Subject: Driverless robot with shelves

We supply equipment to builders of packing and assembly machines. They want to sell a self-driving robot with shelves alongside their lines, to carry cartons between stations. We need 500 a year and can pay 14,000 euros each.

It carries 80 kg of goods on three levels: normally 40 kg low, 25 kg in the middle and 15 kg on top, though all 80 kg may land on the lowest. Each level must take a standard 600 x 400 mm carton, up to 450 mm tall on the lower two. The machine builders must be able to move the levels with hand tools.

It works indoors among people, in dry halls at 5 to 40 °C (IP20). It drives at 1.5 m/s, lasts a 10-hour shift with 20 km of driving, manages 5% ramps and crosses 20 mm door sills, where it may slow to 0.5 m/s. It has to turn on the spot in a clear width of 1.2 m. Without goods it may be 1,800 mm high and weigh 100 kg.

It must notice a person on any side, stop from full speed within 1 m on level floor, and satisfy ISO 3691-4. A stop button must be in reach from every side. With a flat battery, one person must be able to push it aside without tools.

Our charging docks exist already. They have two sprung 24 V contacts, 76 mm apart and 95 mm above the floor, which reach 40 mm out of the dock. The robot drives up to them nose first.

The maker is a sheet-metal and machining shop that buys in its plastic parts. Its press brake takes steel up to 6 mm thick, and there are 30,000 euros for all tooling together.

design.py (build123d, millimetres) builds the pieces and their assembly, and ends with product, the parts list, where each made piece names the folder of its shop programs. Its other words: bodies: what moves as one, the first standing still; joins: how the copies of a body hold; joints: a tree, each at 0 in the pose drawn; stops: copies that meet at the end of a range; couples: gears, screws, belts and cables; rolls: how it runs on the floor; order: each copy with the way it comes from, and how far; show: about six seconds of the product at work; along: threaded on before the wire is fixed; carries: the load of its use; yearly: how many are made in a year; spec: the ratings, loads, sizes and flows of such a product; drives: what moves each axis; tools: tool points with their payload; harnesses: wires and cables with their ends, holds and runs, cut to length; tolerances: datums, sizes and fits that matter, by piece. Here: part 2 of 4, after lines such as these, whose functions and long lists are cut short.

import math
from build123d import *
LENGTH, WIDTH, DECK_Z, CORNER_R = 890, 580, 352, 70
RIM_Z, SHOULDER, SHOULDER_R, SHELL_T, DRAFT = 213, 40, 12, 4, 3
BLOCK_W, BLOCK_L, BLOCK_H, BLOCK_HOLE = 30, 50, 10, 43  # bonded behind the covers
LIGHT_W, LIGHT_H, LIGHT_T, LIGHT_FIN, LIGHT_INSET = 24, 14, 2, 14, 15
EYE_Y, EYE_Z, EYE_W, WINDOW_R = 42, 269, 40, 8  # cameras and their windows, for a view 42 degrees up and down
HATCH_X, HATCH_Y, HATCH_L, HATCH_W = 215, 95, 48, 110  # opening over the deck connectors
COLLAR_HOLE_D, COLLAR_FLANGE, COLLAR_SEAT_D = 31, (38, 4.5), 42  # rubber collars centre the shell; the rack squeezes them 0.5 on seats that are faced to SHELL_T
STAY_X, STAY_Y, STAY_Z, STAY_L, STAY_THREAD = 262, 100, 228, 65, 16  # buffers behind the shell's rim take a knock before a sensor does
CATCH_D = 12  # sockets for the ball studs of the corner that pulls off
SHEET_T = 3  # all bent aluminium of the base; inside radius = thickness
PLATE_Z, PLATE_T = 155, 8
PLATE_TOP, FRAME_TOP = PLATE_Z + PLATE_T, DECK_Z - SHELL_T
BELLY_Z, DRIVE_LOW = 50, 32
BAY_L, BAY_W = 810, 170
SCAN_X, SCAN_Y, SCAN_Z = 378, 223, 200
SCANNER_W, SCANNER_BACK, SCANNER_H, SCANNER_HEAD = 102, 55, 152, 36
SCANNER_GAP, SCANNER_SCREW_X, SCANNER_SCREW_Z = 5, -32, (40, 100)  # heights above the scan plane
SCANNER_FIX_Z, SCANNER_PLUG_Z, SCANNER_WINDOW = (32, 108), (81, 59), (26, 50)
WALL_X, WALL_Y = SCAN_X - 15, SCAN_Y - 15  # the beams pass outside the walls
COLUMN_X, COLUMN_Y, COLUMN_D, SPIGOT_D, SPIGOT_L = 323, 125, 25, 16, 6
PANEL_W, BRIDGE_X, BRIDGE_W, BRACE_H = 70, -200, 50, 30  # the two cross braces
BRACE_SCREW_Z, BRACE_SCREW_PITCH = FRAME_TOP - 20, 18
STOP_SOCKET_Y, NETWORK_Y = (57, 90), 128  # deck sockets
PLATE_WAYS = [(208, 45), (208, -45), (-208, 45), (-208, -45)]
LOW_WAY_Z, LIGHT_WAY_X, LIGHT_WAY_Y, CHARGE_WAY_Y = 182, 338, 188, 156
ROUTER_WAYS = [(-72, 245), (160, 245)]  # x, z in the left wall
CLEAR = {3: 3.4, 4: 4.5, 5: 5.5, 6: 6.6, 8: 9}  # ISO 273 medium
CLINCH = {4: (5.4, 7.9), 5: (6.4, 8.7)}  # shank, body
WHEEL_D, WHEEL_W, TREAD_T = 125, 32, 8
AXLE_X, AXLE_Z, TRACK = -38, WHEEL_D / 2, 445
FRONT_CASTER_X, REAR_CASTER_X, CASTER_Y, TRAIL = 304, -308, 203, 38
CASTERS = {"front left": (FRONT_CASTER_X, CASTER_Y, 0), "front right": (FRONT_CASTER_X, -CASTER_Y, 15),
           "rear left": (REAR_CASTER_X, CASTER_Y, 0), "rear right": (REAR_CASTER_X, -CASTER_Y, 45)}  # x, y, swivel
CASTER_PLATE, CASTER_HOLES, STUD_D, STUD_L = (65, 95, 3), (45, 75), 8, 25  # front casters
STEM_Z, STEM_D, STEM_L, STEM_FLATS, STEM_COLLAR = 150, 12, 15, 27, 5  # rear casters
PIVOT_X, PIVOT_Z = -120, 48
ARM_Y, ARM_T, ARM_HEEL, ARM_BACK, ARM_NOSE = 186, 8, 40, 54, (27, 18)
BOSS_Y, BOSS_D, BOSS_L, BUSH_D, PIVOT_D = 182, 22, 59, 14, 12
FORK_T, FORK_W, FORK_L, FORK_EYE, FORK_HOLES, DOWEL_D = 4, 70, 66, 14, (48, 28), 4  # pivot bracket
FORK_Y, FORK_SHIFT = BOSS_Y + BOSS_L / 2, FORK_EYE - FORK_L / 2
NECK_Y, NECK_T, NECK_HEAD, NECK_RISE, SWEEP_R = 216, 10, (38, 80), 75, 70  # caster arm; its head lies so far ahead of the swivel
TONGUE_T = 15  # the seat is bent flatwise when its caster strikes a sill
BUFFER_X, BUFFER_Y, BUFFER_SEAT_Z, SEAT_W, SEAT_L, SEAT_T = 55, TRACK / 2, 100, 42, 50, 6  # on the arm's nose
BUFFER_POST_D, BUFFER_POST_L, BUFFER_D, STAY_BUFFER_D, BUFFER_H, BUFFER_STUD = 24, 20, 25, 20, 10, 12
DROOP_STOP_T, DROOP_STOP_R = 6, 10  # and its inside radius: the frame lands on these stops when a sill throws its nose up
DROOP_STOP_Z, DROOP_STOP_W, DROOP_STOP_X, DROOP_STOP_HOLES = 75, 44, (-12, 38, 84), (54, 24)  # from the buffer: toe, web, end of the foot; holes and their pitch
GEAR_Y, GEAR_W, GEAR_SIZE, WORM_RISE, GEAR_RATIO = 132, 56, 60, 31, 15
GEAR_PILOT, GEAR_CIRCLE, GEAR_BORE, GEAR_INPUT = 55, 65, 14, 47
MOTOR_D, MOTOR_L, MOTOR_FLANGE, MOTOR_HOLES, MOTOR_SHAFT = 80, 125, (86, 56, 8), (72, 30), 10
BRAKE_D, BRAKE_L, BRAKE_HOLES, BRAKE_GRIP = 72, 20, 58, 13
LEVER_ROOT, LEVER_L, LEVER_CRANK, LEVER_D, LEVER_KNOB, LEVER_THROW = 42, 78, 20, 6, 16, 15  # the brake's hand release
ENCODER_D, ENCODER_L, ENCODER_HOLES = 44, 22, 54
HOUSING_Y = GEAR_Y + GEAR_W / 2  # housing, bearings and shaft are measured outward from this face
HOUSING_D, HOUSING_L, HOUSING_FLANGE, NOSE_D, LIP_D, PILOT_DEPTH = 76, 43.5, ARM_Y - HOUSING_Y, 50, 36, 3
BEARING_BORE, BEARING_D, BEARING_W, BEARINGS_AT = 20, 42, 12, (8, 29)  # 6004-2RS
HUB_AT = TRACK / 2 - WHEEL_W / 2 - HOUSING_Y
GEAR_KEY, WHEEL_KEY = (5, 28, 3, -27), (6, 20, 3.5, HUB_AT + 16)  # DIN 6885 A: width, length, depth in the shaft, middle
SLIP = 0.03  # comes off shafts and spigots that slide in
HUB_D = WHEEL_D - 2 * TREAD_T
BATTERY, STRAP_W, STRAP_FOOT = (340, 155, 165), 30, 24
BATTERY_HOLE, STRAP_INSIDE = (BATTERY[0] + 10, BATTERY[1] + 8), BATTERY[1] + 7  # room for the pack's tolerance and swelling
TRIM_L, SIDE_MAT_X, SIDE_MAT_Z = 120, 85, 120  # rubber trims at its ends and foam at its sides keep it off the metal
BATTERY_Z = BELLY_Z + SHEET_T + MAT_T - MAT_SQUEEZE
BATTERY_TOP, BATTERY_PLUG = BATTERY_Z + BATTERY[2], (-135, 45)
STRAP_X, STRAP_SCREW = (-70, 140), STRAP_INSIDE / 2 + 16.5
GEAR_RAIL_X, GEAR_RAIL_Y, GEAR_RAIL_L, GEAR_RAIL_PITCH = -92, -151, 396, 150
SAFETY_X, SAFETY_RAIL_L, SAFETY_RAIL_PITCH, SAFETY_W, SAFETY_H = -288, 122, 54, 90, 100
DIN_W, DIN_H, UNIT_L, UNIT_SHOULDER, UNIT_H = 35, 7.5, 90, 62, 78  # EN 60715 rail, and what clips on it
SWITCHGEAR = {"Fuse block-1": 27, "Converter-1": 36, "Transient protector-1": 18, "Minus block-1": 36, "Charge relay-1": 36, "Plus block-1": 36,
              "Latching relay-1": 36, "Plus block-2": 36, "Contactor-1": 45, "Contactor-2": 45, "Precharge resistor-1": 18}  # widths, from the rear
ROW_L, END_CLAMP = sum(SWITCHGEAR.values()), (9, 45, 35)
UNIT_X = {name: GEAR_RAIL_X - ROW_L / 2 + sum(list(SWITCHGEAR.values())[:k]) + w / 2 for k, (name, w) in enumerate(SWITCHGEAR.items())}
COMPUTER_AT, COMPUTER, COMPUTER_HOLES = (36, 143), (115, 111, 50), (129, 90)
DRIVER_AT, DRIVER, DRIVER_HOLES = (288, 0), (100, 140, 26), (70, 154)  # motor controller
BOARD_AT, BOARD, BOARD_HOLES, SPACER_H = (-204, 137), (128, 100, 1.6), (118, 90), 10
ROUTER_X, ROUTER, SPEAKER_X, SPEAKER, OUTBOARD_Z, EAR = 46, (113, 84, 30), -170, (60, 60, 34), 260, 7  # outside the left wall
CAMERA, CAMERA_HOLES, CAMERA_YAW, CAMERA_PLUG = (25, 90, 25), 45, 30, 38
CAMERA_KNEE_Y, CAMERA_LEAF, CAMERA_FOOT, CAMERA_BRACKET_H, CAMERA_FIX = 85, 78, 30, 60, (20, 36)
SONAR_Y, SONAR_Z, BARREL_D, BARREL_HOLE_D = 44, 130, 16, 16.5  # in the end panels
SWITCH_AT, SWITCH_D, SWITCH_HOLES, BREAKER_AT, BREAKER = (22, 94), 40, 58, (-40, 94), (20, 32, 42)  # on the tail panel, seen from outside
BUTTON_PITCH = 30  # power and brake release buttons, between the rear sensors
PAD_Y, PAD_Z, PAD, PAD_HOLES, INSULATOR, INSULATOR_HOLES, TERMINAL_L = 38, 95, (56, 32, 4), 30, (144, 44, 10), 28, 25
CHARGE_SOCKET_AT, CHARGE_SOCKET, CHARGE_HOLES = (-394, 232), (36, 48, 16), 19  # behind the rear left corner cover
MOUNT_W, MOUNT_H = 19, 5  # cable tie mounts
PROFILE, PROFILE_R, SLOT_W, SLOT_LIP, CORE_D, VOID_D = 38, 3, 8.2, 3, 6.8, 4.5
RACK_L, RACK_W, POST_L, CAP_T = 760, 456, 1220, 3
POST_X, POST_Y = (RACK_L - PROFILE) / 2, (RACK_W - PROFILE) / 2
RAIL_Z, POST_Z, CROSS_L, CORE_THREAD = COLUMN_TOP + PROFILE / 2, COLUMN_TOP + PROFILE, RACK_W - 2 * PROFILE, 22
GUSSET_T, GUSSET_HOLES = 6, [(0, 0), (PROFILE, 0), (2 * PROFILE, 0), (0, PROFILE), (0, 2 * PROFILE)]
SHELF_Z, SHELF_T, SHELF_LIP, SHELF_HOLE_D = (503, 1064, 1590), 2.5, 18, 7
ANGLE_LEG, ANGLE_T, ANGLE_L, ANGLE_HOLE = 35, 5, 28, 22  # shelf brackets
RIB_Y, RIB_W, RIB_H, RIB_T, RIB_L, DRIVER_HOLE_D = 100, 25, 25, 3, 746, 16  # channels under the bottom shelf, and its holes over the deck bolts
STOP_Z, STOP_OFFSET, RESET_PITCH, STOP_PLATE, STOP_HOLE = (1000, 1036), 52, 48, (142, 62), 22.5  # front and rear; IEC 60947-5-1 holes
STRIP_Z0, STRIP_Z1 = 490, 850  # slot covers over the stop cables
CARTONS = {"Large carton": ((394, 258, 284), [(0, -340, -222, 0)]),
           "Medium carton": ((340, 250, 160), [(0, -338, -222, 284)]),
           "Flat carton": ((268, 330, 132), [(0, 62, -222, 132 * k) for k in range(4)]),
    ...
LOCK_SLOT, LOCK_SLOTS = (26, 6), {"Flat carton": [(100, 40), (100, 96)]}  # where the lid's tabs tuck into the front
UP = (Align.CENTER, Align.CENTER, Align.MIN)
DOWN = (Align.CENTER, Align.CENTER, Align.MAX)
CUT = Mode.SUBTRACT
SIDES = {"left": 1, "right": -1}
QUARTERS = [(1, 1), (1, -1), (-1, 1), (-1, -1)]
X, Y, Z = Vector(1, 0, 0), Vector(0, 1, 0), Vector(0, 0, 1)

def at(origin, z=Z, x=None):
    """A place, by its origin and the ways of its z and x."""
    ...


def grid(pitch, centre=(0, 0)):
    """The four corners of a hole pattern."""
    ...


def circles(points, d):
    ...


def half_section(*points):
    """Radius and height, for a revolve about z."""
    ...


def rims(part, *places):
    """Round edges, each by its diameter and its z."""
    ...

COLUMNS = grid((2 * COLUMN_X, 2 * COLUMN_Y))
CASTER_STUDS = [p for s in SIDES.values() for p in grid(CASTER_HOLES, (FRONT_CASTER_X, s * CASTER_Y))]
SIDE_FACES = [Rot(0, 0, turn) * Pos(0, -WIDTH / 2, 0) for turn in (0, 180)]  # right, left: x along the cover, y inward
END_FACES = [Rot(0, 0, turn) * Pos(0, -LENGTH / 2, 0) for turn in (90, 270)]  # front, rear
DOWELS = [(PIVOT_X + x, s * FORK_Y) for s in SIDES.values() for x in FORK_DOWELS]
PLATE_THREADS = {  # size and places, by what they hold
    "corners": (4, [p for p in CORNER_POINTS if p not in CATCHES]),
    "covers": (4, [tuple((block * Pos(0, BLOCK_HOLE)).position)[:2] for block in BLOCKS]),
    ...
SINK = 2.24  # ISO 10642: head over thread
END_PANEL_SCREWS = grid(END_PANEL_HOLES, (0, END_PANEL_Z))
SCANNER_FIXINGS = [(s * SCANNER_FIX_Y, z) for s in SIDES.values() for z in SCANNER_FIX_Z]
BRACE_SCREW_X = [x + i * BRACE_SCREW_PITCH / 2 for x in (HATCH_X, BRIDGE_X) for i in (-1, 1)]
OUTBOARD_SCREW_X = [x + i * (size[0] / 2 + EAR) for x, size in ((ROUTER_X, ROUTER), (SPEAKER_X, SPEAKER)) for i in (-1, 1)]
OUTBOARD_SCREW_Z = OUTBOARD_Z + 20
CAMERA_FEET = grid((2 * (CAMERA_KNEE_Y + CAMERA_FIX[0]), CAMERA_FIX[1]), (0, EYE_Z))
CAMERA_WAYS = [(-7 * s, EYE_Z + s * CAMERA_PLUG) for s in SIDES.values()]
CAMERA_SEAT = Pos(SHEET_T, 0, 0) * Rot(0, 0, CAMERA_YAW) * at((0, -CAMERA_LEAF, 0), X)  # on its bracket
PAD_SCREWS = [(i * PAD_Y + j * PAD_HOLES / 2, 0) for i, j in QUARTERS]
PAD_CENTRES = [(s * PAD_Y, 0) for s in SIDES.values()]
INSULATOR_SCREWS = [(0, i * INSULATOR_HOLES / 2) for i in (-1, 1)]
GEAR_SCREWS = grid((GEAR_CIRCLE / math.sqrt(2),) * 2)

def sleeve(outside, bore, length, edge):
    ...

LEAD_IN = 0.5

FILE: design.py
def make_shelf_rib():
    """A channel along x, with its back on z = 0."""
    with BuildPart() as part:
        with BuildSketch(Plane.YZ):
            Rectangle(RIB_W, RIB_H, align=(Align.CENTER, Align.MIN))
            with Locations((0, RIB_T)):
                Rectangle(RIB_W - 2 * RIB_T, RIB_H, align=(Align.CENTER, Align.MIN), mode=CUT)
        extrude(amount=RIB_L / 2, both=True)
        with GridLocations(2 * POST_X, 0, 2, 1):
            Hole(SHELF_HOLE_D / 2)
    return part.part


def make_shelf_bracket():
    """An angle along z, its corner on the axis."""
    with BuildPart() as part:
        with BuildSketch():
            Rectangle(ANGLE_LEG, ANGLE_T, align=Align.MIN)
            Rectangle(ANGLE_T, ANGLE_LEG, align=Align.MIN)
        extrude(amount=ANGLE_L / 2, both=True)
        with Locations(at((ANGLE_HOLE, 0, 0), -Y)):
            Hole(SHELF_HOLE_D / 2, ANGLE_T)
        with Locations(at((0, ANGLE_HOLE, 0), -X)):
            Hole(CLEAR[8] / 2, ANGLE_T)
    return part.part


STOP_SCREWS = [(0, i * PROFILE / 2) for i in (-1, 1)]


def make_stop_plate():
    """The origin is on the post's slot."""
    with BuildPart() as part:
        with BuildSketch():
            with Locations((-PROFILE / 2, 0)):
                RectangleRounded(*STOP_PLATE, WINDOW_R, align=(Align.MIN, Align.CENTER))
        extrude(amount=GUSSET_T)
        with Locations(*STOP_SCREWS):
            Hole(CLEAR[8] / 2)
        with Locations((STOP_OFFSET, 0), (STOP_OFFSET + RESET_PITCH, 0)):
            Hole(STOP_HOLE / 2)
    return part.part


# ---------------------------------------------------------------- standard parts

PITCH = {3: 0.5, 4: 0.7, 5: 0.8, 6: 1, 8: 1.25, 10: 1.5, 12: 1.75, 16: 1, 22: 1}
BUTTON_HEADS = {3: (5.7, 1.65, 2), 4: (7.6, 2.2, 2.5), 5: (9.5, 2.75, 3), 6: (10.5, 3.3, 4), 8: (14, 4.4, 5)}  # ISO 7380: head, height, key
CAP_HEADS = {3: (5.5, 2.5), 5: (8.5, 4), 6: (10, 5), 8: (13, 6)}  # ISO 4762: head, key
LOCK_NUTS = {4: (7, 3.2, 5), 6: (10, 5.2, 7), 8: (13, 6.8, 9.2), 10: (16, 8.4, 11.4)}  # flats, hexagon, height


def hexagon(flats, z=0):
    with BuildSketch(Plane.XY.offset(z)) as sketch:
        RegularPolygon(flats / 2, 6, major_radius=False)
    return sketch.sketch


def stepped(*steps, bore=0):
    """A round part from (diameter, z from, z to)."""
    with BuildPart() as part:
        for d, start, end in steps:
            with Locations((0, 0, start)):
                Cylinder(d / 2, end - start, align=UP)
        if bore:
            Hole(bore / 2)
    return part.part


def make_button_screw(d, length):
    head, height, key = BUTTON_HEADS[d]
    with BuildPart() as part:
        with BuildSketch(Plane.XZ):
            with BuildLine():
                Polyline((0.22 * head, height), (0, height), (0, -length), (0.4 * d, -length), (d / 2, 0.1 * d - length), (d / 2, 0), (head / 2, 0), (head / 2, 0.15 * height))
                RadiusArc((0.22 * head, height), (head / 2, 0.15 * height), 0.55 * head)
            make_face()
        revolve(axis=Axis.Z)
        extrude(hexagon(key, height), -0.6 * height, mode=CUT)
    return part.part


def make_flanged_screw(length):
    """M4; the flange spreads its load on plastics."""
    with BuildPart() as part:
        add(stepped((9.4, 0, 0.8)))
        with Locations((0, 0, 0.8)):
            add(make_button_screw(4, length + 0.8))
    return part.part


def make_cap_screw(d, length):
    head, key = CAP_HEADS[d]
    with BuildPart() as part:
        add(stepped((d, -length, 0), (head, 0, d)))
        chamfer(rims(part, (d, -length), (head, d)), 0.08 * d)
        extrude(hexagon(key, d), -0.55 * d, mode=CUT)
    return part.part


def make_sunk_screw(d, length):
    with BuildPart() as part:
        revolve(half_section((0, 0), (0, -length), (d / 2, -length), (d / 2, (1 - SINK) * d / 2), (SINK * d / 2, 0)), Axis.Z)
        extrude(hexagon(BUTTON_HEADS[d][2]), -0.4 * d, mode=CUT)
    return part.part


def make_shoulder_screw():
    with BuildPart() as part:
        add(stepped((10, -FORK_W - 16, -FORK_W), (PIVOT_D - 0.04, -FORK_W, 0), (18, 0, 9)))
        chamfer(rims(part, (PIVOT_D - 0.04, -FORK_W), (18, 9)), LEAD_IN)
        extrude(hexagon(6, 9), -5, mode=CUT)
    return part.part


def make_lock_nut(d):
    flats, body, height = LOCK_NUTS[d]
    with BuildPart() as part:
        extrude(hexagon(flats), body)
        Cylinder(0.45 * flats, height, align=UP)
        Hole(d / 2)
    return part.part


def make_hex_nut(d, flats, height):
    with BuildPart() as part:
        extrude(hexagon(flats), height)
        Hole(d / 2)
    return part.part


def make_board_spacer():
    with BuildPart() as part:
        extrude(hexagon(5.5), SPACER_H)
        Cylinder(1.5, 6, align=DOWN)
        with Locations((0, 0, SPACER_H)):
            Hole(1.5, 8)
    return part.part


def make_shell_stay():
    with BuildPart() as part:
        extrude(hexagon(10), STAY_L)
        with Locations(at((0, 0, STAY_L)), at((0, 0, 0), -Z)):
            Hole(3, STAY_THREAD)  # M6
    return part.part


def make_clinch_nut(d):
    return stepped((CLINCH[d][0], -0.9, 0), (CLINCH[d][1], 0, 2), bore=d)


def make_slot_nut():
    with BuildPart() as part:
        Box(20, 15, 6, align=DOWN)
        Box(20, SLOT_W - 0.4, 1.5, align=UP)
        Hole(4)
    return part.part


def make_key(width, length):
    with BuildPart() as part:
        with BuildSketch():
            SlotOverall(length, width)
        extrude(amount=width)
    return part.part


def make_circlip(outside, bore, t):
    with BuildPart() as part:
        add(stepped((outside, -t, 0), bore=bore))
        with Locations((0, outside / 2, 0)):
            Box(outside / 6, outside / 2, 3 * t, mode=CUT)
    return part.part


def make_buffer(d):
    return stepped((d, 0, BUFFER_H), (6, -BUFFER_STUD, 0))


def make_dowel():
    with BuildPart() as part:
        add(sleeve(DOWEL_D + 0.08, 2.4, PLATE_T + FORK_T, 0.3))  # squeezed from 4.5 by its hole
        Box(DOWEL_D, 0.4, PLATE_T + FORK_T, align=(Align.MIN, Align.CENTER, Align.MIN), mode=CUT)
    return part.part


def make_ball_stud():
    with BuildPart() as part:
        add(stepped((4, -10, 5)))
        extrude(hexagon(7), 1.5)
        with Locations((0, 0, 5.1)):
            Sphere(2.7)
    return part.part


def make_ball_socket():
    with BuildPart() as part:
        revolve(half_section((4.3, 0), (CATCH_D / 2 - 0.05, 0), (CATCH_D / 2 - 0.05, PLATE_T), (3, PLATE_T), (3, 4.5), (2.1, 3.4), (2.1, 2.8), (4.3, 1.6)), Axis.Z)
    return part.part


def make_shell_collar():
    return stepped((COLLAR_HOLE_D, -SHELL_T, 0), (COLLAR_FLANGE[0], 0, COLLAR_FLANGE[1]), bore=COLUMN_D)


def make_edge_trim():
    """Grips the plate's edge, which lies along y at x = 0."""
    back = (BATTERY_HOLE[0] - BATTERY[0]) / 2
    with BuildPart() as part:
        with BuildSketch(Plane.XZ):
            RectangleRounded(2 * back, PLATE_T + 4, 3)
            Rectangle(back, PLATE_T, align=(Align.MIN, Align.CENTER), mode=CUT)
        extrude(amount=TRIM_L / 2, both=True)
    return part.part


def make_grommet(hole, wall):
    return stepped((round(1.13 * hole), -2, 0), (hole, 0, wall), (round(1.13 * hole), wall, wall + 2), bore=hole - 5)


def make_tie_mount():
    with BuildPart() as part:
        Box(MOUNT_W, MOUNT_W, 1.5, align=UP)
        Box(10, 5, MOUNT_H, align=UP)
        with Locations((0, 0, 1.5)):
            Box(5.5, 5, 2, align=UP, mode=CUT)
    return part.part


def make_din_rail(length, pitch):
    half = [(13.5, 0), (13.5, DIN_H - 1), (DIN_W / 2, DIN_H - 1), (DIN_W / 2, DIN_H), (12.5, DIN_H), (12.5, 1)]
    with BuildPart() as part:
        with BuildSketch(Plane.YZ):
            Polygon(*half, *[(-y, z) for y, z in reversed(half)], align=None)
        extrude(amount=length / 2, both=True)
        with GridLocations(pitch, 0, 3, 1):
            Hole(2.6)
    return part.part


def make_end_cap():
    with BuildPart() as part:
        with BuildSketch():
            RectangleRounded(PROFILE, PROFILE, PROFILE_R)
        extrude(amount=CAP_T)
        fillet(part.faces().sort_by(Axis.Z)[-1].edges(), 1.5)
        Cylinder(CORE_D / 2 + 0.04, 10, align=DOWN)
    return part.part


def make_slot_strip():
    with BuildPart() as part:
        with BuildSketch():
            Rectangle(SLOT_LIP, SLOT_W, align=(Align.MIN, Align.CENTER))
            Polygon((SLOT_LIP, -SLOT_W / 2 - 0.3), (SLOT_LIP + 1.5, 0.3 - SLOT_W / 2), (SLOT_LIP + 1.5, SLOT_W / 2 - 0.3), (SLOT_LIP, SLOT_W / 2 + 0.3), align=None)
            with Locations((0.8, 0)):
                Rectangle(2 * SLOT_LIP, SLOT_W - 1.4, align=(Align.MIN, Align.CENTER), mode=CUT)
        extrude(amount=STRIP_Z1 - STRIP_Z0)
    return part.part


# ---------------------------------------------------------------- bought units

CASTER_DROP = {FRONT_CASTER_X: PLATE_Z - AXLE_Z, REAR_CASTER_X: STEM_Z - STEM_COLLAR + CASTER_PLATE[2] - AXLE_Z}  # from each fork's origin to its axle
SWIVEL_RACE = ((48, -8, -CASTER_PLATE[2]), (56, -12, -8))


def make_caster_plate():
    with BuildPart() as part:
        with BuildSketch():
            RectangleRounded(*CASTER_PLATE[:2], 9)
        extrude(amount=-CASTER_PLATE[2])
        add(stepped(*SWIVEL_RACE))
        with Locations(*grid(CASTER_HOLES)):
            Hole(CLEAR[8] / 2)
    return part.part


def make_caster_stem():
    with BuildPart() as part:
        Cylinder(STEM_D / 2, STEM_L, align=UP)
        extrude(hexagon(STEM_FLATS), -STEM_COLLAR)
        with Locations((0, 0, CASTER_PLATE[2] - STEM_COLLAR)):
            add(stepped(*SWIVEL_RACE))
    return part.part


def make_caster_fork(drop):
    with BuildPart() as part:
        with BuildSketch(Plane.XZ) as leg:
            Polygon((24, -14), (-24, -14), (-TRAIL - 17, -drop - 14), (-TRAIL + 9, -drop - 14), (18, -42), align=None)
            fillet(leg.vertices().sort_by(Axis.Y)[:3], 12)
        extrude(amount=22, both=True)
        Box(WHEEL_D, 38, PLATE_Z, align=DOWN, mode=CUT)
        add(stepped((68, -16, -3.5)))
        add(stepped((48.1, -8, 0), (56.1, -12.05, -7.95)), mode=CUT)
        axle = Plane((-TRAIL, 0, -drop), X, Y)
        extrude(axle * circles([(0, 0)], 12), 22, both=True)
        for start in (-27, 22):
            extrude(axle * hexagon(13, start), 5)
    return part.part


def make_caster_wheel():
    half = [(6.03, 18.8), (17, 18.8), (20, 7), (42, 7), (46, 15), (50, 15)]
    with BuildPart() as part:
        revolve(half_section(*[(r, -z) for r, z in half], *reversed(half)), Axis.Z)
    return part.part


def make_caster_tyre():
    with BuildPart() as part:
        Cylinder(WHEEL_D / 2, WHEEL_W)
        fillet(part.edges().filter_by(GeomType.CIRCLE), 9)
        Hole(50)
    return part.part


HUB_KEYWAY = 12.8  # DIN 6885, from the axis of a 20 mm bore


def make_wheel_hub():
    half = [(BEARING_BORE / 2, LEAD_IN), (BEARING_BORE / 2 + LEAD_IN, 0), (20, 0), (23, 11), (46, 11), (49, 0), (HUB_D / 2, 0)]
    with BuildPart() as part:
        revolve(half_section(*half, *[(r, WHEEL_W - z) for r, z in reversed(half)]), Axis.Z)
        Box(HUB_KEYWAY, WHEEL_KEY[0], WHEEL_W, align=(Align.MIN, Align.CENTER, Align.MIN), mode=CUT)
    return part.part


def make_drive_tyre():
    with BuildPart() as part:
        Cylinder(WHEEL_D / 2, WHEEL_W, align=UP)
        fillet(part.edges().filter_by(GeomType.CIRCLE), 3)
        Hole(HUB_D / 2)
    return part.part


WORM, WORM_D = Plane((0, 0, WORM_RISE), Y, X), 17


def make_gearbox_case():
    """The origin is the middle of the hollow output, which lies along y; the worm lies above it, along x."""
    with BuildPart() as part:
        with BuildSketch(Plane.XZ):
            RectangleRounded(GEAR_SIZE, GEAR_SIZE, 7)
        extrude(amount=GEAR_W / 2, both=True)
        add(Plane.XZ * stepped((GEAR_PILOT - SLIP, -GEAR_W / 2 - 2.5, GEAR_W / 2 + 2.5)))
        add(WORM * stepped((40, -35, GEAR_INPUT)))
        with BuildSketch(WORM.offset(GEAR_INPUT)):
            RectangleRounded(*MOTOR_FLANGE[:2], 8)
            add(circles(grid(MOTOR_HOLES), CLEAR[5]), mode=CUT)
        extrude(amount=-MOTOR_FLANGE[2])
        add(Plane.XZ * stepped((50, -10.05, 10.05), (25.06, -GEAR_W, GEAR_W)), mode=CUT)
        add(WORM * stepped((WORM_D + 2, -22.05, 22.05), (15.06, -31, GEAR_INPUT), (36, GEAR_INPUT - 3, GEAR_INPUT)), mode=CUT)
        with Locations(*[at((x, s * GEAR_W / 2, z), Y * s) for x, z in GEAR_SCREWS for s in SIDES.values()]):
            Hole(3, 15)
    return part.part


def make_worm_wheel():
    with BuildPart() as part:
        add(Plane.XZ * stepped((49, -10, 10), (25, -31, 31), bore=GEAR_BORE))
        Torus(WORM_RISE, WORM_D / 2 + 0.1, rotation=(90, 0, 0), mode=CUT)
        Box(9.3, 62, GEAR_KEY[0], align=(Align.MIN, Align.CENTER, Align.CENTER), mode=CUT)
    return part.part


def flatted_shaft(start, end):
    with BuildPart() as part:
        with BuildSketch(Plane.XY.offset(start)):
            Circle(MOTOR_SHAFT / 2)
            with Locations((0, MOTOR_SHAFT - 1)):
                Rectangle(MOTOR_SHAFT, MOTOR_SHAFT, mode=CUT)
        extrude(amount=end - start)
    return part.part


def make_worm():
    with BuildPart() as part:
        add(stepped((WORM_D, -22, 22), (15, -30, GEAR_INPUT - 4)))
        add(flatted_shaft(GEAR_INPUT - 25, GEAR_INPUT), mode=CUT)
    return part.part


MOTOR_LEAD, ENCODER_LEAD = MOTOR_L - 7, 7  # where the leads leave
BRAKE_SCREWS = [(i * BRAKE_HOLES / 2, 0) for i in (-1, 1)]
ENCODER_SCREWS = [(0, i * ENCODER_HOLES / 2) for i in (-1, 1)]
LEVER_SEAT = at((LEVER_ROOT, 0, BRAKE_L / 2), -Y, X)  # on the brake


def make_motor_stator():
    with BuildPart() as part:
        add(stepped((36 - SLIP, -2.5, 0), (MOTOR_D, 0, 14), (MOTOR_D - 3, 14, MOTOR_L - 24), (MOTOR_D, MOTOR_L - 24, MOTOR_L)))
        with BuildSketch():
            RectangleRounded(*MOTOR_FLANGE[:2], 8)
        extrude(amount=12)
        add(stepped((MOTOR_SHAFT + 0.06, -3, MOTOR_L), (53, 14, 92), (60, 92, 113)), mode=CUT)
        extrude(circles(grid(MOTOR_HOLES), 5), 10, mode=CUT)
        extrude(Plane.XY.offset(MOTOR_L) * circles(BRAKE_SCREWS, 3), -9, mode=CUT)
    return part.part


def make_motor_rotor():
    with BuildPart() as part:
        add(stepped((MOTOR_SHAFT, -3.5, MOTOR_L + 1), (16, 14.1, 112.9), (52, 20, 88), (26, 94, 110)))  # shaft, armature, commutator
        add(flatted_shaft(-23, MOTOR_L + BRAKE_L + 14))
    return part.part


def make_motor_brake():
    with BuildPart() as part:
        Cylinder(BRAKE_D / 2, BRAKE_L, align=UP)
        add(stepped((18.1, 0, BRAKE_L), (42, 2.9, 6.1)), mode=CUT)
        with Locations(*[(x, y, BRAKE_L) for x, y in BRAKE_SCREWS]):
            CounterBoreHole(CLEAR[3] / 2, 3.25, BRAKE_L - BRAKE_GRIP)
        extrude(Plane.XY.offset(BRAKE_L) * circles(ENCODER_SCREWS, 3), -8, mode=CUT)
        with Locations(LEVER_SEAT):
            Box(3 * LEVER_D, 2 * LEVER_D, 3 * LEVER_D)  # the lever's clevis
            with Locations((LEVER_D / 2, 0)):
                Box(3 * LEVER_D, 2 * LEVER_D, LEVER_D + 2.1, mode=CUT)
            Cylinder(2, 3 * LEVER_D)
    return part.part


def make_brake_lever():
    """Pulled forward, its cam lifts the armature and stays past centre."""
    knob = Vector(LEVER_L, LEVER_CRANK)
    with BuildPart() as part:
        Cylinder(LEVER_D - 1, LEVER_D + 2)
        with Locations(at((0, 0, 0), knob)):
            Cylinder(LEVER_D / 2, knob.length, align=UP)
            with Locations((0, 0, knob.length)):
                Sphere(LEVER_KNOB / 2)
        Hole(2.03)
    return part.part


def make_brake_disc():
    with BuildPart() as part:
        add(stepped((18, 1.5, 11), (40, 3, 6)))
        add(flatted_shaft(0, 12), mode=CUT)
    return part.part


def make_encoder():
    with BuildPart() as part:
        Cylinder(ENCODER_D / 2, ENCODER_L, align=UP)
        with BuildSketch():
            SlotCenterToCenter(ENCODER_HOLES, 10, rotation=90)
            add(circles(ENCODER_SCREWS, CLEAR[3]), mode=CUT)
        extrude(amount=2)
        add(stepped((14.1, 0, 14.5), (36, 6.9, 8.1)), mode=CUT)
    return part.part


def make_encoder_disc():
    with BuildPart() as part:
        add(stepped((14, 2, 13), (34, 7, 8)))
        add(flatted_shaft(0, 14), mode=CUT)
    return part.part


SCANNER_WAIST = 20  # the housing starts this far above the scan plane


def make_scanner_housing():
    """Hangs head down and looks along x; the origin is where its axis meets the scan plane."""
    with BuildPart() as part:
        with BuildSketch(Plane.XY.offset(SCANNER_WAIST)):
            Circle(SCANNER_W / 2)
            Rectangle(SCANNER_BACK, SCANNER_W, align=(Align.MAX, Align.CENTER))
        extrude(amount=SCANNER_H - SCANNER_HEAD - SCANNER_WAIST)
        chamfer(part.faces().sort_by(Axis.Z)[-1].edges(), 7)
        with Locations(*[at((SCANNER_SCREW_X, s * SCANNER_W / 2, z), Y * s) for s in SIDES.values() for z in SCANNER_SCREW_Z]):
            Hole(2.5, 11)
        for z, d in zip(SCANNER_PLUG_Z, (12, 8)):
            with Locations(at((-SCANNER_BACK, 0, z), -X)):
                Hole(d / 2, 9)
                Cylinder(d / 3, 9, align=DOWN)  # the contact carrier
    return part.part


def make_scanner_window():
    with BuildPart() as part:
        revolve(half_section((0, -SCANNER_HEAD), (42, -SCANNER_HEAD), (44, -24), (38, -22), (47, SCANNER_WAIST), (0, SCANNER_WAIST)), Axis.Z)
    return part.part


def make_depth_camera():
    with BuildPart() as part:
        with BuildSketch():
            SlotOverall(CAMERA[1], CAMERA[0], rotation=90)
        extrude(amount=CAMERA[2])
        with Locations(*[(0, y, CAMERA[2]) for y in (-29, -14, 6, 29)]):
            Hole(4.5, 1)
        extrude(circles([(0, i * CAMERA_HOLES / 2) for i in (-1, 1)], 3), 4, mode=CUT)  # screws may enter 3 at most
        with Locations((0, CAMERA_PLUG)):
            Box(9, 3.4, 6.5, align=UP, mode=CUT)
    return part.part


BARREL_L = 26


def barrel(poles, *head):
    """A threaded body with a JST PH socket in its back."""
    with BuildPart() as part:
        add(stepped((BARREL_D - 2, -BARREL_L, -10), (BARREL_D, -10, 0), *head))
        with Locations((0, 0, -BARREL_L)):
            Box(2 * poles + 2, 4.6, 4, align=UP, mode=CUT)
    return part.part


def make_ultrasonic_sensor():
    with BuildPart() as part:
        add(barrel(3, (22, 0, 8)))
        with Locations((0, 0, 8)):
            Hole(7.5, 1)
    return part.part


def make_push_button(poles):
    return barrel(poles, (20, 0, 4), (14, 4, 7))


def make_stop_socket():
    with BuildPart() as part:
        extrude(hexagon(19), 4)
        add(stepped((BARREL_D, -12, 0), (14, 0, 10)))
        with Locations((0, 0, 10)):
            Hole(6, 9)
            Cylinder(4, 9, align=DOWN)
    return part.part


def make_network_socket():
    with BuildPart() as part:
        add(stepped((22, -24, 0), (28, 0, 4)))
        with Locations(at((0, 0, 4)), at((0, 0, -24), -Z)):
            Box(*SOCKETS["RJ45"], align=DOWN, mode=CUT)
    return part.part


STOP_BOX = (RESET_PITCH + 40, 44, 42)


def make_stop_collar():
    return stepped((22, -GUSSET_T - 8, 0), (56, 0, 1.5), (30, 0, 14), bore=14)


def make_stop_button():
    with BuildPart() as part:
        add(stepped((14, -GUSSET_T - 8, 19), (40, 19, 33)))
        fillet(rims(part, (40, 33)), 8)
    return part.part


def make_reset_button():
    return stepped((22, -GUSSET_T - 8, 0), (29, 0, 9), (22, 9, 11))


def make_stop_contacts():
    with BuildPart() as part:
        Box(*STOP_BOX, align=DOWN)
        fillet(part.edges().filter_by(Axis.Z), 5)
        with GridLocations(RESET_PITCH, 0, 2, 1):
            Hole(11, 10)
    return part.part


SWITCH_L, SWITCH_PINS = 45, [(-9, 0), (7, -9), (7, 9)]  # both poles' common input; the output to the robot, and that to the chargers
CHARGE_PIN, PILOT_PIN = 9.5, 3


def make_disconnect_switch():
    with BuildPart() as part:
        with BuildSketch():
            RectangleRounded(SWITCH_HOLES + 12, 48, 10)
        extrude(amount=3)
        add(stepped((SWITCH_D, -SWITCH_L, 0), (36, 0, 10)))
        Box(10, 36, 24, align=UP)
        extrude(Plane.XY.offset(-SWITCH_L) * circles(SWITCH_PINS, 5), 10, mode=CUT)
        with GridLocations(SWITCH_HOLES, 0, 2, 1):
            Hole(CLEAR[4] / 2)
    return part.part


BREAKER_PINS, BREAKER_NECK = [(0, -8), (0, 8)], 10


def make_breaker():
    """Its neck passes the panel from behind; the button resets it."""
    with BuildPart() as part:
        Box(*BREAKER, align=DOWN)
        add(stepped((BARREL_D, 0, BREAKER_NECK), (9, BREAKER_NECK, BREAKER_NECK + 7)))
        extrude(Plane.XY.offset(-BREAKER[2]) * circles(BREAKER_PINS, 5), 10, mode=CUT)
    return part.part


def make_charge_socket():
    with BuildPart() as part:
        Box(*CHARGE_SOCKET, align=UP)
        with Locations(*[at((i * CHARGE_PIN, CHARGE_SOCKET[1] / 2, CHARGE_SOCKET[2] / 2), Y) for i in (-1, 1)]):
            Box(12, 12, 15, align=DOWN, mode=CUT)
        with Locations(*[at((0, CHARGE_SOCKET[1] / 2, CHARGE_SOCKET[2] / 2 + i * PILOT_PIN), Y) for i in (-1, 1)]):
            Hole(1.5, 10)
        with GridLocations(CHARGE_HOLES, 0, 2, 1):
            Hole(CLEAR[3] / 2)
            with Locations((0, 0, CHARGE_SOCKET[2])):
                Hole(3.2, 3)
    return part.part


SOCKETS = {"USB-A": (12.5, 5, 12), "RJ45": (12, 7, 13), "barrel": (6, 6, 9.5)}  # width, height, depth
COMPUTER_PORTS = {"supply": ("barrel", -1, -36, 26), "board": ("USB-A", -1, -10, 18), "rear scanner": ("USB-A", -1, -14, 38), "network": ("RJ45", -1, 14, 32), "sound": ("USB-A", -1, 38, 20),
                  "lower camera": ("USB-A", 1, 26, 18), "upper camera": ("USB-A", 1, 26, 38), "front scanner": ("USB-A", 1, 45, 28)}  # kind, face, y, z
ROUTER_PORTS = {"supply": ("barrel", 1, 4, 16), "computer": ("RJ45", 1, -14, 16), "deck": ("RJ45", -1, -14, 16)}


def cased_unit(size, ears, ports):
    """A case with screw ears on its floor, and sockets in its two ends."""
    with BuildPart() as part:
        Box(*size, align=UP)
        fillet(part.edges().filter_by(Axis.Z), 3)
        with BuildSketch():
            with Locations(*ears):
                RectangleRounded(2 * EAR + 2, 2 * EAR + 2, 2)
                Circle(2.4, mode=CUT)
        extrude(amount=2)
        for kind, face, y, z in ports.values():
            with Locations(at((face * size[0] / 2, y, z), X * face)):
                Box(*SOCKETS[kind], align=DOWN, mode=CUT)
    return part.part


def make_computer():
    with BuildPart() as part:
        add(cased_unit(COMPUTER, grid(COMPUTER_HOLES), COMPUTER_PORTS))
        with Locations((0, 0, COMPUTER[2])), GridLocations(0, 9, 1, 11):
            Box(COMPUTER[0], 5, 6, align=DOWN, mode=CUT)
    return part.part


def outboard_ears(size):
    return [(i * (size[0] / 2 + EAR), OUTBOARD_SCREW_Z - OUTBOARD_Z) for i in (-1, 1)]


def make_router():
    return cased_unit(ROUTER, outboard_ears(ROUTER), ROUTER_PORTS)


def make_speaker():
    with BuildPart() as part:
        add(cased_unit(SPEAKER, outboard_ears(SPEAKER), {}))
        with Locations((0, 0, SPEAKER[2])):
            Cone(9, 25, 9, align=DOWN, mode=CUT)
    return part.part


DRIVER_TERMINALS = {"supply": (-40, -52, 2, 10), "right motor": (-40, -26, 2, 8), "left motor": (-40, 40, 2, 8)}  # x, y, poles, pitch
DRIVER_PLUGS = {"can": (14, 20, 4), "speed": (14, 50, 8)}  # x, y, poles of JST XH


def make_motor_controller():
    with BuildPart() as part:
        add(cased_unit(DRIVER, grid(DRIVER_HOLES), {}))
        with Locations((0, 0, DRIVER[2])):
            for x, y, poles, pitch in DRIVER_TERMINALS.values():
                with Locations((x, y)), GridLocations(0, pitch, 1, poles):
                    Hole(2.5, 8)
            for x, y, poles in DRIVER_PLUGS.values():
                with Locations((x, y)):
                    Box(6, 2.5 * poles + 2.6, 5, align=DOWN, mode=CUT)
            with Locations((36, 0)), GridLocations(7, 0, 3, 1):
                Box(4, DRIVER[1], 10, align=DOWN, mode=CUT)
    return part.part


def make_battery():
    with BuildPart() as part:
        Box(*BATTERY, align=UP)
        fillet(part.edges(), 5)
        with Locations((BATTERY_PLUG[0], -BATTERY_PLUG[1], BATTERY[2])), GridLocations(19, 0, 2, 1):
            Box(17, 16.5, 15, align=DOWN, mode=CUT)
            Box(7, 2, 15, align=DOWN)  # contacts
        with Locations((*BATTERY_PLUG, BATTERY[2])):
            Hole(4, 7)
        with BuildSketch(Plane((sum(STRAP_X) / 2, 0, BATTERY[2]), X, -Y)):  # the handle
            RectangleRounded(150, 72, 20)
            RectangleRounded(134, 60, 14, mode=CUT)
        extrude(amount=12, both=True)
    return part.part


TERMINAL_ROW, TERMINAL_PITCH = 34, 8  # heavy terminals, on both shoulders of a rail unit


def control_pins(count, x=0, y=0):
    """Small terminals on the nose of a rail unit, in rows of four."""
    return [(x + 5 * (k % 4 - 1.5), y + 6 * (k // 4)) for k in range(count)]


CONTROLS = {"Fuse block": 8, "Charge relay": 2, "Latching relay": 4, "Contactor": 4}
MODULE_W = SAFETY_W / 4
SAFETY_PINS = {name: control_pins(count, (module - 1.5) * MODULE_W, y) for name, count, module, y in (
    ("supply", 2, 0, -34), ("outputs", 8, 0, -10), ("right drive", 8, 0, 10), ("rear scanner", 8, 0, 30), ("release", 2, 1, -34), ("pilot", 2, 1, -10),
    ("front stop", 6, 2, -30), ("rear stop", 6, 2, 0), ("left drive", 8, 3, -30), ("speed", 8, 3, 0), ("front scanner", 8, 3, 30))}


RAIL_FOOT = [(DIN_W / 2 + 0.1, DIN_H), (DIN_W / 2 + 0.1, DIN_H - 1), (DIN_W / 2 - 0.6, DIN_H - 1), (DIN_W / 2 + 1, 2.5)]


def make_end_clamp():
    width, length, height = END_CLAMP
    half = [*RAIL_FOOT, (length / 2, 2.5), (length / 2, height / 2), (length / 4, height)]
    with BuildPart() as part:
        with BuildSketch(Plane.YZ):
            Polygon(*half, *[(-y, z) for y, z in reversed(half)], align=None)
        extrude(amount=width / 2, both=True)
        with Locations((0, 0, height)):
            Hole(2.5, 8)  # to its clamping screw
    return part.part


def rail_unit(width, poles, controls, height=UNIT_H, nose=45):
    """A module that clips on the rail, which runs along x."""
    with BuildPart() as part:
        half = [*RAIL_FOOT, (UNIT_L / 2, 2.5), (UNIT_L / 2, UNIT_SHOULDER), (nose / 2, UNIT_SHOULDER), (nose / 2, height)]
        with BuildSketch(Plane.YZ):
            Polygon(*half, *[(-y, z) for y, z in reversed(half)], align=None)
        extrude(amount=width / 2, both=True)
        if poles:
            with Locations((0, 0, UNIT_SHOULDER)), GridLocations(TERMINAL_PITCH, 2 * TERMINAL_ROW, poles, 2):
                Hole(2.5, 10)
        if controls:
            extrude(Plane.XY.offset(height) * circles(controls, 3), -8, mode=CUT)
    return part.part


def make_rail_unit(name, poles, height=UNIT_H):
    return rail_unit(SWITCHGEAR[name + "-1"], poles, control_pins(CONTROLS.get(name, 0)), height)


def make_converter():
    with BuildPart() as part:
        add(make_rail_unit("Converter", 2, SAFETY_H))
        with Locations((0, 0, SAFETY_H)), GridLocations(6, 0, 5, 1):
            Box(3, UNIT_L, 14, align=DOWN, mode=CUT)
    return part.part


def make_safety_controller():
    with BuildPart() as part:
        add(rail_unit(SAFETY_W, 0, sum(SAFETY_PINS.values(), []), SAFETY_H, UNIT_L - 6))
        with Locations((0, 0, SAFETY_H)), GridLocations(MODULE_W, 0, 3, 1):
            Box(0.8, UNIT_L, 1, align=DOWN, mode=CUT)
    return part.part


STRIP_SOCKET = 7  # JST PH


def make_led_strip(length, end):
    with BuildPart() as part:
        Box(length, 12, 3, align=UP)
        with Locations(at((end * length / 2, 0, STRIP_SOCKET / 2), X * end)):
            Box(10, STRIP_SOCKET, 7, align=DOWN)
            Box(8, 4.6, 4, align=DOWN, mode=CUT)
    return part.part

def make_carton(name):
    length, depth, height = CARTONS[name][0]
    with BuildPart() as part:
        Box(length, depth, height, align=Align.MIN)
        chamfer(part.edges(), 1.5)
        with Locations((length / 2, depth / 2, height)):
            Box(length, 2, 2, mode=CUT)  # where the flaps meet
        if name in LOCK_SLOTS:
            with BuildSketch(Plane.XZ), Locations(*LOCK_SLOTS[name]):
                SlotOverall(*LOCK_SLOT)
            extrude(amount=-8, mode=CUT)
    return part.part


# ---------------------------------------------------------------- where the copies stand

FLIP = Rot(180, 0, 0)
AXLES = [at((AXLE_X, s * HOUSING_Y, AXLE_Z), Y * s, X) for s in SIDES.values()]
GEARBOXES = [Pos(AXLE_X, s * GEAR_Y, AXLE_Z) for s in SIDES.values()]
MOTORS = [gearbox * Location(WORM.offset(GEAR_INPUT)) for gearbox in GEARBOXES]
PIVOTS = [at((PIVOT_X, s * FORK_Y, PIVOT_Z), Y * s, X) for s in SIDES.values()]
BRAKES = [motor * at((0, 0, MOTOR_L), Z, X * s) for motor, s in zip(MOTORS, SIDES.values())]  # their levers point outward
BUFFERS = [at((BUFFER_X, s * BUFFER_Y, BUFFER_SEAT_Z), Z, X * -s) for s in SIDES.values()]
SWIVELS = [Pos(x, y, AXLE_Z + CASTER_DROP[x]) * Rot(0, 0, turn) for x, y, turn in CASTERS.values()]
CASTER_AXLES = [swivel * at((-TRAIL, 0, AXLE_Z - swivel.position.Z), Y, X) for swivel in SWIVELS]
SCANNERS = [Rot(0, 0, turn) * Pos(SCAN_X, SCAN_Y, SCAN_Z) * Rot(0, 0, 45) for turn in (0, 180)]
SCANNER_ANGLES = [scanner * turned for scanner in SCANNERS for turned in (Location(), Pos(0, 0, sum(SCANNER_FIX_Z)) * FLIP)]
CAMERA_BRACKETS = [Pos(WALL_X, 0, EYE_Z) * Rot(turn, 0, 0) * Pos(0, CAMERA_KNEE_Y, 0) for turn in (0, 180)]
CAMERAS = [bracket * CAMERA_SEAT for bracket in CAMERA_BRACKETS]
NOSE, TAIL = (at((i * (BAY_L / 2 + SHEET_T), 0, 0), X * i) for i in (1, -1))  # the end panels, seen from outside
PADS = NOSE * Pos(0, PAD_Z)
SONARS = [end * Pos(s * SONAR_Y, SONAR_Z) for end in (NOSE, TAIL) for s in SIDES.values()]
POWER, RELEASE = (TAIL * Pos(s * BUTTON_PITCH / 2, SONAR_Z) for s in SIDES.values())
SWITCH_SCREWS = [TAIL * Pos(*SWITCH_AT) * Pos(s * SWITCH_HOLES / 2, 0) for s in SIDES.values()]
STOP_SOCKETS, NETWORK_SOCKET = [Pos(HATCH_X, y, FRAME_TOP) for y in STOP_SOCKET_Y], Pos(HATCH_X, NETWORK_Y, FRAME_TOP)
STAYS = [at((i * STAY_X, j * WALL_Y, STAY_Z), Y * j) for i, j in QUARTERS] + [at((i * WALL_X, j * STAY_Y, STAY_Z), X * i) for i, j in QUARTERS]
LEFT_WALL = at((0, WALL_Y, 0), Y)  # seen from outside: its x points to the rear
BRACE_SCREWS = [at((x, s * WALL_Y, BRACE_SCREW_Z), Y * s) for x in BRACE_SCREW_X for s in SIDES.values()]
LIGHTS = [face * Pos(0, LIGHT_INSET, PLATE_TOP + BLOCK_H) for face in SIDE_FACES + END_FACES]
POSTS = [(i * POST_X, j * POST_Y) for i, j in QUARTERS]
STATIONS = [at((RACK_L / 2, -POST_Y, STOP_Z[0]), X), at((-POST_X, RACK_W / 2, STOP_Z[1]), Y, X)]  # on opposite corners: one is at hand from each end and side
WASHER_T = 3  # DIN 440
SHELF_CORNERS = [(z, i, j) for z in SHELF_Z for i, j in QUARTERS]


def on(frames, *places):
    """Each place in each of the frames."""
    return [frame * (place if isinstance(place, Location) else Pos(*place)) for frame in frames for place in places]


def over_plate(group, height):
    return [Pos(x, y, PLATE_TOP + height) for x, y in PLATE_THREADS[group][1]]


def under_plate(group, depth):
    return [Pos(x, y, PLATE_Z - depth) * FLIP for x, y in PLATE_THREADS[group][1]]


def gusset_holes(holes, out):
    """Places at holes of the four gussets, so far outside the profiles, with x along the slot."""
    return [at((i * (POST_X - u), j * (RACK_W / 2 + out), RAIL_Z + v), Y * j, Z if v else X) for i, j in QUARTERS for u, v in holes]


INNER_Y, BRACE_TIE_Z, FLOOR_Z = WALL_Y - SHEET_T, FRAME_TOP - 19, BELLY_Z + SHEET_T
DRIVE_PLUG_X, DRIVE_PLUG_Z = {"left": 82, "right": 112}, 258  # where each drive unplugs from its loom
STOP_PLUG_Y, STOP_PLUG_PITCH = 135, 13  # where the connector panel unplugs, behind its rear flange
TIES = {  # cable tie mounts: foot, the way it stands, the way of the bundle, the bundle's diameter
    **{f"right {k}": ((x, -INNER_Y, 296), Y, X, d) for k, (x, d) in enumerate([(-232, 10), (-120, 17), (-32, 15), (110, 14)], 1)},
    **{f"left {k}": ((x, INNER_Y, 300), -Y, X, 16) for k, x in enumerate((-128, -20, 90, 195), 1)},
    **{f"{side} {part}": ((DRIVE_PLUG_X[side] + 40 * i, s * INNER_Y, DRIVE_PLUG_Z), Y * -s, X, 10) for side, s in SIDES.items() for part, i in (("branch", -1), ("lead", 1))},
    **{f"motor {side}": ((212, s * GEAR_Y, PLATE_TOP), Z, X, 8) for side, s in SIDES.items()},
    "computer feed": ((-105, 104, PLATE_TOP), Z, X, 7), "right light": ((280, -INNER_Y, 225), Y, X, 6), "left light": ((-285, INNER_Y, 235), -Y, X, 5),
    "left cameras": ((225, INNER_Y, 232), -Y, X, 7), "left data": ((225, INNER_Y, 192), -Y, X, 4),
    **{f"bridge {k}": ((BRIDGE_X - BRIDGE_W / 2, y, BRACE_TIE_Z), -X, Y, d) for k, (y, d) in enumerate([(-70, 13), (-5, 13), (55, 13), (115, 15)], 1)},
    **{f"panel {k}": ((HATCH_X + PANEL_W / 2, y, BRACE_TIE_Z), X, Y, d) for k, (y, d) in enumerate([(125, 14), (0, 6), (-125, 6)], 1)},
    **{f"panel {part}": ((HATCH_X - PANEL_W / 2, STOP_PLUG_Y + 40 * i, BRACE_TIE_Z), -X, Y, 6) for part, i in (("lead", -1), ("branch", 1))},
    "nose power": ((285, -45, FLOOR_Z), Z, X, 12), "nose signals": ((285, 45, FLOOR_Z), Z, X, 5),
    "tail power": ((-275, -45, FLOOR_Z), Z, X, 12), "tail signals": ((-285, 45, FLOOR_Z), Z, X, 7),
    "front corner": ((LIGHT_WAY_X + 16, -232, PLATE_TOP), Z, Y, 5), "rear corner": ((-LIGHT_WAY_X - 16, 232, PLATE_TOP), Z, Y, 5),
    "front light": ((392, -232, PLATE_TOP), Z, (X + Y).normalized(), 3),  # keeps the light's lead under the scan plane
    **{f"cross {k}": ((POST_X - 1.5 * PROFILE, y, RAIL_Z + 9), -X, Y, 6) for k, y in enumerate((-20, -130), 1)},
    **{f"rail {k}": ((x, CROSS_L / 2, RAIL_Z + 9), -Y, X, 6) for k, x in enumerate((100, -20, -140, -260), 1)}}

PLACES = {
    # frame
    "Main plate": [Pos(0, 0, PLATE_Z)],
    "Battery bay": [Pos(0, 0, BELLY_Z)],
    "Front wall": [Pos(0, 0, PLATE_TOP)],
    "Rear wall": [Pos(0, 0, PLATE_TOP) * Rot(0, 0, 180)],
    "Bay nut": on([NOSE, TAIL], *[Pos(x, y, -2 * SHEET_T) * FLIP for x, y in END_PANEL_SCREWS]),
    "Nose panel": [NOSE],
    "Tail panel": [TAIL],
    "End panel nut": on([*on([PADS], *INSULATOR_SCREWS), *SWITCH_SCREWS], Pos(0, 0, -SHEET_T) * FLIP),
    "End panel screw, thread lock": on([NOSE, TAIL], *END_PANEL_SCREWS),
    "Wall nut": [at((WALL_X - SHEET_T, y, z), -X) for y, z in CAMERA_FEET] + [at((x, INNER_Y, OUTBOARD_SCREW_Z), -Y) for x in OUTBOARD_SCREW_X],
    "Load column": [Pos(x, y, PLATE_TOP) for x, y in COLUMNS],
    "Column washer": [Pos(x, y, PLATE_Z) * FLIP for x, y in COLUMNS],
    "Column screw, thread lock": [Pos(x, y, PLATE_Z - WASHER_T) * FLIP for x, y in COLUMNS],
    "Connector panel": [Pos(HATCH_X, 0, FRAME_TOP) * FLIP],
    "Cable bridge": [Pos(BRIDGE_X, 0, FRAME_TOP) * FLIP],
    "Brace nut": on(BRACE_SCREWS, Pos(0, 0, -2 * SHEET_T) * FLIP),
    "Brace screw, thread lock": BRACE_SCREWS,
    "Left wheel pan": [Pos(0, 0, BELLY_Z)],
    "Right wheel pan": [Pos(0, 0, BELLY_Z)],
    "Pan screw, thread lock": under_plate("pans", SHEET_T),
    "Plate grommet": [Pos(x, y, PLATE_Z) for x, y in PLATE_WAYS],
    "Router grommet": [at((x, INNER_Y, z), Y) for x, z in ROUTER_WAYS],
    "Wall grommet": [at((LIGHT_WAY_X, -INNER_Y, LOW_WAY_Z), -Y), *[at((WALL_X - SHEET_T, y, z), X) for y, z in CAMERA_WAYS],
                     *[at((SHEET_T - WALL_X, y, LOW_WAY_Z), -X) for y in (CHARGE_WAY_Y, LIGHT_WAY_Y)]],
    "Tie mount": [at(foot, up, along) for foot, up, along, _ in TIES.values()],
    # casters
    "Caster plate": [Pos(FRONT_CASTER_X, s * CASTER_Y, PLATE_Z) for s in SIDES.values()],
    "Caster fork": SWIVELS[:2],
    "Caster wheel": CASTER_AXLES[:2],
    "Caster tyre": CASTER_AXLES[:2],
    "Rear caster stem, thread lock": [Pos(REAR_CASTER_X, s * CASTER_Y, STEM_Z) for s in SIDES.values()],
    "Rear caster fork": SWIVELS[2:],
    "Rear caster wheel": CASTER_AXLES[2:],
    "Rear caster tyre": CASTER_AXLES[2:],
    "Caster stud": [Pos(x, y, PLATE_TOP) * FLIP for x, y in CASTER_STUDS],
    "Caster nut": [Pos(x, y, PLATE_Z - CASTER_PLATE[2]) * FLIP for x, y in CASTER_STUDS],
    # drives: the left one's copies first
    "Pivot bracket": [Pos(PIVOT_X, s * FORK_Y, PIVOT_Z) for s in SIDES.values()],
    "Pivot cheek": [at((PIVOT_X, s * FORK_Y - FORK_W / 2 + FORK_T, PIVOT_Z), -Y) for s in SIDES.values()],
    "Bracket screw, thread lock": under_plate("pivots", FORK_T),
    "Bracket dowel": [Pos(x, y, PLATE_TOP) * FLIP for x, y in DOWELS],
    "Pivot screw": on(PIVOTS, (0, 0, FORK_W / 2)),
    "Pivot nut": on(PIVOTS, Pos(0, 0, -FORK_W / 2) * FLIP),
    "Pivot boss": on(PIVOTS, (0, 0, -BOSS_L / 2)),
    "Pivot bush": on(PIVOTS, (0, 0, BOSS_L / 2), FLIP * Pos(0, 0, BOSS_L / 2)),
    "Swing arm": [at((AXLE_X, s * (ARM_Y + ARM_T / 2) + ARM_T / 2, AXLE_Z), -Y) for s in SIDES.values()],
    "Caster arm": [at((PIVOT_X, s * NECK_Y + NECK_T / 2, PIVOT_Z), -Y) for s in SIDES.values()],
    "Caster seat": [at((REAR_CASTER_X, s * CASTER_Y, STEM_Z + (1 - s) * TONGUE_T / 2), Z * s) for s in SIDES.values()],
    "Droop stop": [Pos(BUFFER_X, s * BUFFER_Y, DROOP_STOP_Z) for s in SIDES.values()],
    "Droop stop screw, thread lock": under_plate("droop stops", DROOP_STOP_T),
    "Buffer seat": BUFFERS,
    "Buffer post": on(BUFFERS, (0, 0, SEAT_T)),
    "Rebound buffer": on(BUFFERS, FLIP),
    "Bump buffer": on(BUFFERS, (0, 0, SEAT_T + BUFFER_POST_L)),
    "Bearing housing": AXLES,
    "Housing screw, thread lock": on(AXLES, *[(x, y, HOUSING_FLANGE + ARM_T) for x, y in GEAR_SCREWS]),
    "Bearing outer ring": on(AXLES, *[(0, 0, z) for z in BEARINGS_AT]),
    "Bearing inner ring": on(AXLES, *[(0, 0, z) for z in BEARINGS_AT]),
    "Bearing spacer": on(AXLES, (0, 0, BEARINGS_AT[0] + BEARING_W)),
    "Bore circlip": on(AXLES, (0, 0, BEARINGS_AT[0] - 0.1)),
    "Shaft circlip": on(AXLES, (0, 0, BEARINGS_AT[0] - 0.1)),
    "Wheel shaft": AXLES,
    "Gearbox key": on(AXLES, at((GEAR_BORE / 2 - GEAR_KEY[2], 0, GEAR_KEY[3]), X, Z)),
    "Wheel key": on(AXLES, at((BEARING_BORE / 2 - WHEEL_KEY[2], 0, WHEEL_KEY[3]), X, Z)),
    "Wheel hub": on(AXLES, (0, 0, HUB_AT)),
    "Drive tyre": on(AXLES, (0, 0, HUB_AT)),
    "Wheel washer": on(AXLES, (0, 0, HUB_AT + WHEEL_W)),
    "Wheel screw, thread lock": on(AXLES, (0, 0, HUB_AT + WHEEL_W + WASHER_T)),
    "Gearbox case": GEARBOXES,
    "Worm wheel": GEARBOXES,
    "Worm": on(GEARBOXES, Location(WORM)),
    "Motor stator": MOTORS,
    "Motor rotor": MOTORS,
    "Motor screw, thread lock": on(MOTORS, *[Pos(x, y, -MOTOR_FLANGE[2]) * FLIP for x, y in grid(MOTOR_HOLES)]),
    "Motor brake": BRAKES,
    "Brake lever": on(BRAKES, LEVER_SEAT),
    "Brake disc": on(MOTORS, (0, 0, MOTOR_L)),
    "Brake screw, thread lock": on(MOTORS, *[(x, y, MOTOR_L + BRAKE_GRIP) for x, y in BRAKE_SCREWS]),
    "Encoder": on(MOTORS, (0, 0, MOTOR_L + BRAKE_L)),
    "Encoder disc": on(MOTORS, (0, 0, MOTOR_L + BRAKE_L)),
    "Encoder screw": on(MOTORS, *[(x, y, MOTOR_L + BRAKE_L + 2) for x, y in ENCODER_SCREWS]),
    # supply and control
    "Battery mat": [Pos(x, 0, FLOOR_Z) for x in STRAP_X] + [at((i * SIDE_MAT_X, j * (BAY_W / 2 - SHEET_T), SIDE_MAT_Z), Y * -j, Z) for i, j in QUARTERS],
    "Edge trim": [at((i * BATTERY_HOLE[0] / 2, 0, PLATE_Z + PLATE_T / 2), Z, X * i) for i in (1, -1)],
    "Battery": [Pos(0, 0, BATTERY_Z)],
    "Battery strap": [at((x, 0, PLATE_TOP), Z, Y) for x in STRAP_X],
    "Strap screw, thread lock": over_plate("strap", SHEET_T),
    "Switchgear rail": [Pos(GEAR_RAIL_X, GEAR_RAIL_Y, PLATE_TOP)],
    "Safety rail": [at((SAFETY_X, 0, PLATE_TOP), Z, Y)],
    "Rail screw, thread lock": over_plate("rails", 1),
    **{kind: [Pos(x, GEAR_RAIL_Y, PLATE_TOP) for name, x in UNIT_X.items() if name[:-2] == kind] for kind in (name[:-2] for name in UNIT_X)},
    "Safety controller": [at((SAFETY_X, 0, PLATE_TOP), Z, Y)],
    "End clamp": [Pos(GEAR_RAIL_X + i * (ROW_L + END_CLAMP[0]) / 2, GEAR_RAIL_Y, PLATE_TOP) for i in (-1, 1)]
    + [at((SAFETY_X, i * (SAFETY_W + END_CLAMP[0]) / 2, PLATE_TOP), Z, Y) for i in (-1, 1)],
    "Computer": [Pos(*COMPUTER_AT, PLATE_TOP)],
    "Motor controller": [Pos(*DRIVER_AT, PLATE_TOP)],
    "Unit screw, thread lock": over_plate("units", 2),
    "Board spacer": over_plate("board", 0),
    "Interface board": [Pos(*BOARD_AT, PLATE_TOP + SPACER_H)],
    "Board screw": over_plate("board", SPACER_H + BOARD[2]),
    "Router": [LEFT_WALL * Pos(-ROUTER_X, OUTBOARD_Z)],
    "Speaker": [LEFT_WALL * Pos(-SPEAKER_X, OUTBOARD_Z)],
    "Outboard screw": [LEFT_WALL * Pos(-x, OUTBOARD_SCREW_Z, 2) for x in OUTBOARD_SCREW_X],
    "Disconnect switch": [TAIL * Pos(*SWITCH_AT)],
    "Breaker": [TAIL * Pos(*BREAKER_AT, -SHEET_T)],
    "Switch screw": on(SWITCH_SCREWS, (0, 0, 3)),
    "Power button": [POWER],
    "Brake release button": [RELEASE],
    "Panel nut": on([*SONARS, RELEASE, POWER, *STOP_SOCKETS], Pos(0, 0, -SHEET_T) * FLIP) + [TAIL * Pos(*BREAKER_AT)],
    "Stop socket": STOP_SOCKETS,
    "Network socket": [NETWORK_SOCKET],
    "Network socket nut": [NETWORK_SOCKET * Pos(0, 0, -SHEET_T) * FLIP],
    "Charge socket": [Pos(*CHARGE_SOCKET_AT, PLATE_TOP)],
    "Socket screw": over_plate("socket", CHARGE_SOCKET[2] - 3),
    "Pad insulator": [PADS],
    "Insulator sleeve": on([PADS], *INSULATOR_SCREWS),
    "Insulator screw": on([PADS], *[(x, y, INSULATOR[2]) for x, y in INSULATOR_SCREWS]),
    "Charging pad": on([PADS], *[(x, y, INSULATOR[2]) for x, y in PAD_CENTRES]),
    "Pad screw": on([PADS], *[(x, y, INSULATOR[2] + PAD[2]) for x, y in PAD_SCREWS]),
    "Pad nut": on([PADS], *[Pos(x, y) * FLIP for x, y in PAD_SCREWS]),
    "Pad terminal": on([PADS], *[Pos(x, y, INSULATOR[2]) * FLIP for x, y in PAD_CENTRES]),
    "Contact screw, thread lock": on([PADS], *[(x, y, INSULATOR[2] + PAD[2]) for x, y in PAD_CENTRES]),
    "Terminal screw, thread lock": on([PADS], *[Pos(x, y, INSULATOR[2] - TERMINAL_L - 0.8) * FLIP for x, y in PAD_CENTRES]),
    # sensors
    "Scanner bracket": SCANNER_ANGLES,
    "Safety scanner": SCANNERS,
    "Scanner window": SCANNERS,
    "Scanner nut": on(SCANNERS, *[at((-SCANNER_BACK - SCANNER_GAP, y, z), X) for y, z in SCANNER_FIXINGS]),
    "Seat screw, thread lock": on(SCANNERS, *[at((-SCANNER_BACK - SCANNER_GAP - 2 * SHEET_T, y, z), -X) for y, z in SCANNER_FIXINGS]),
    "Scanner screw, thread lock": on(SCANNERS, *[at((SCANNER_SCREW_X, s * (SCANNER_W / 2 + SHEET_T), z), Y * s) for s in SIDES.values() for z in SCANNER_SCREW_Z]),
    "Camera bracket": CAMERA_BRACKETS,
    "Depth camera": CAMERAS,
    "Camera screw, thread lock": on(CAMERAS, *[Pos(0, s * CAMERA_HOLES / 2, -SHEET_T) * FLIP for s in SIDES.values()]),
    "Camera bracket screw, thread lock": [at((WALL_X + SHEET_T, y, z), X) for y, z in CAMERA_FEET],
    "Ultrasonic sensor": SONARS,
    # covers
    "Top shell": [Pos(0, 0, RIM_Z)],
    "Shell collar": [Pos(x, y, DECK_Z) for x, y in COLUMNS],
    "Shell stay": STAYS,
    "Stay buffer": on(STAYS, (0, 0, STAY_L)),
    "Stay screw, thread lock": on(STAYS, Pos(0, 0, -SHEET_T) * FLIP),
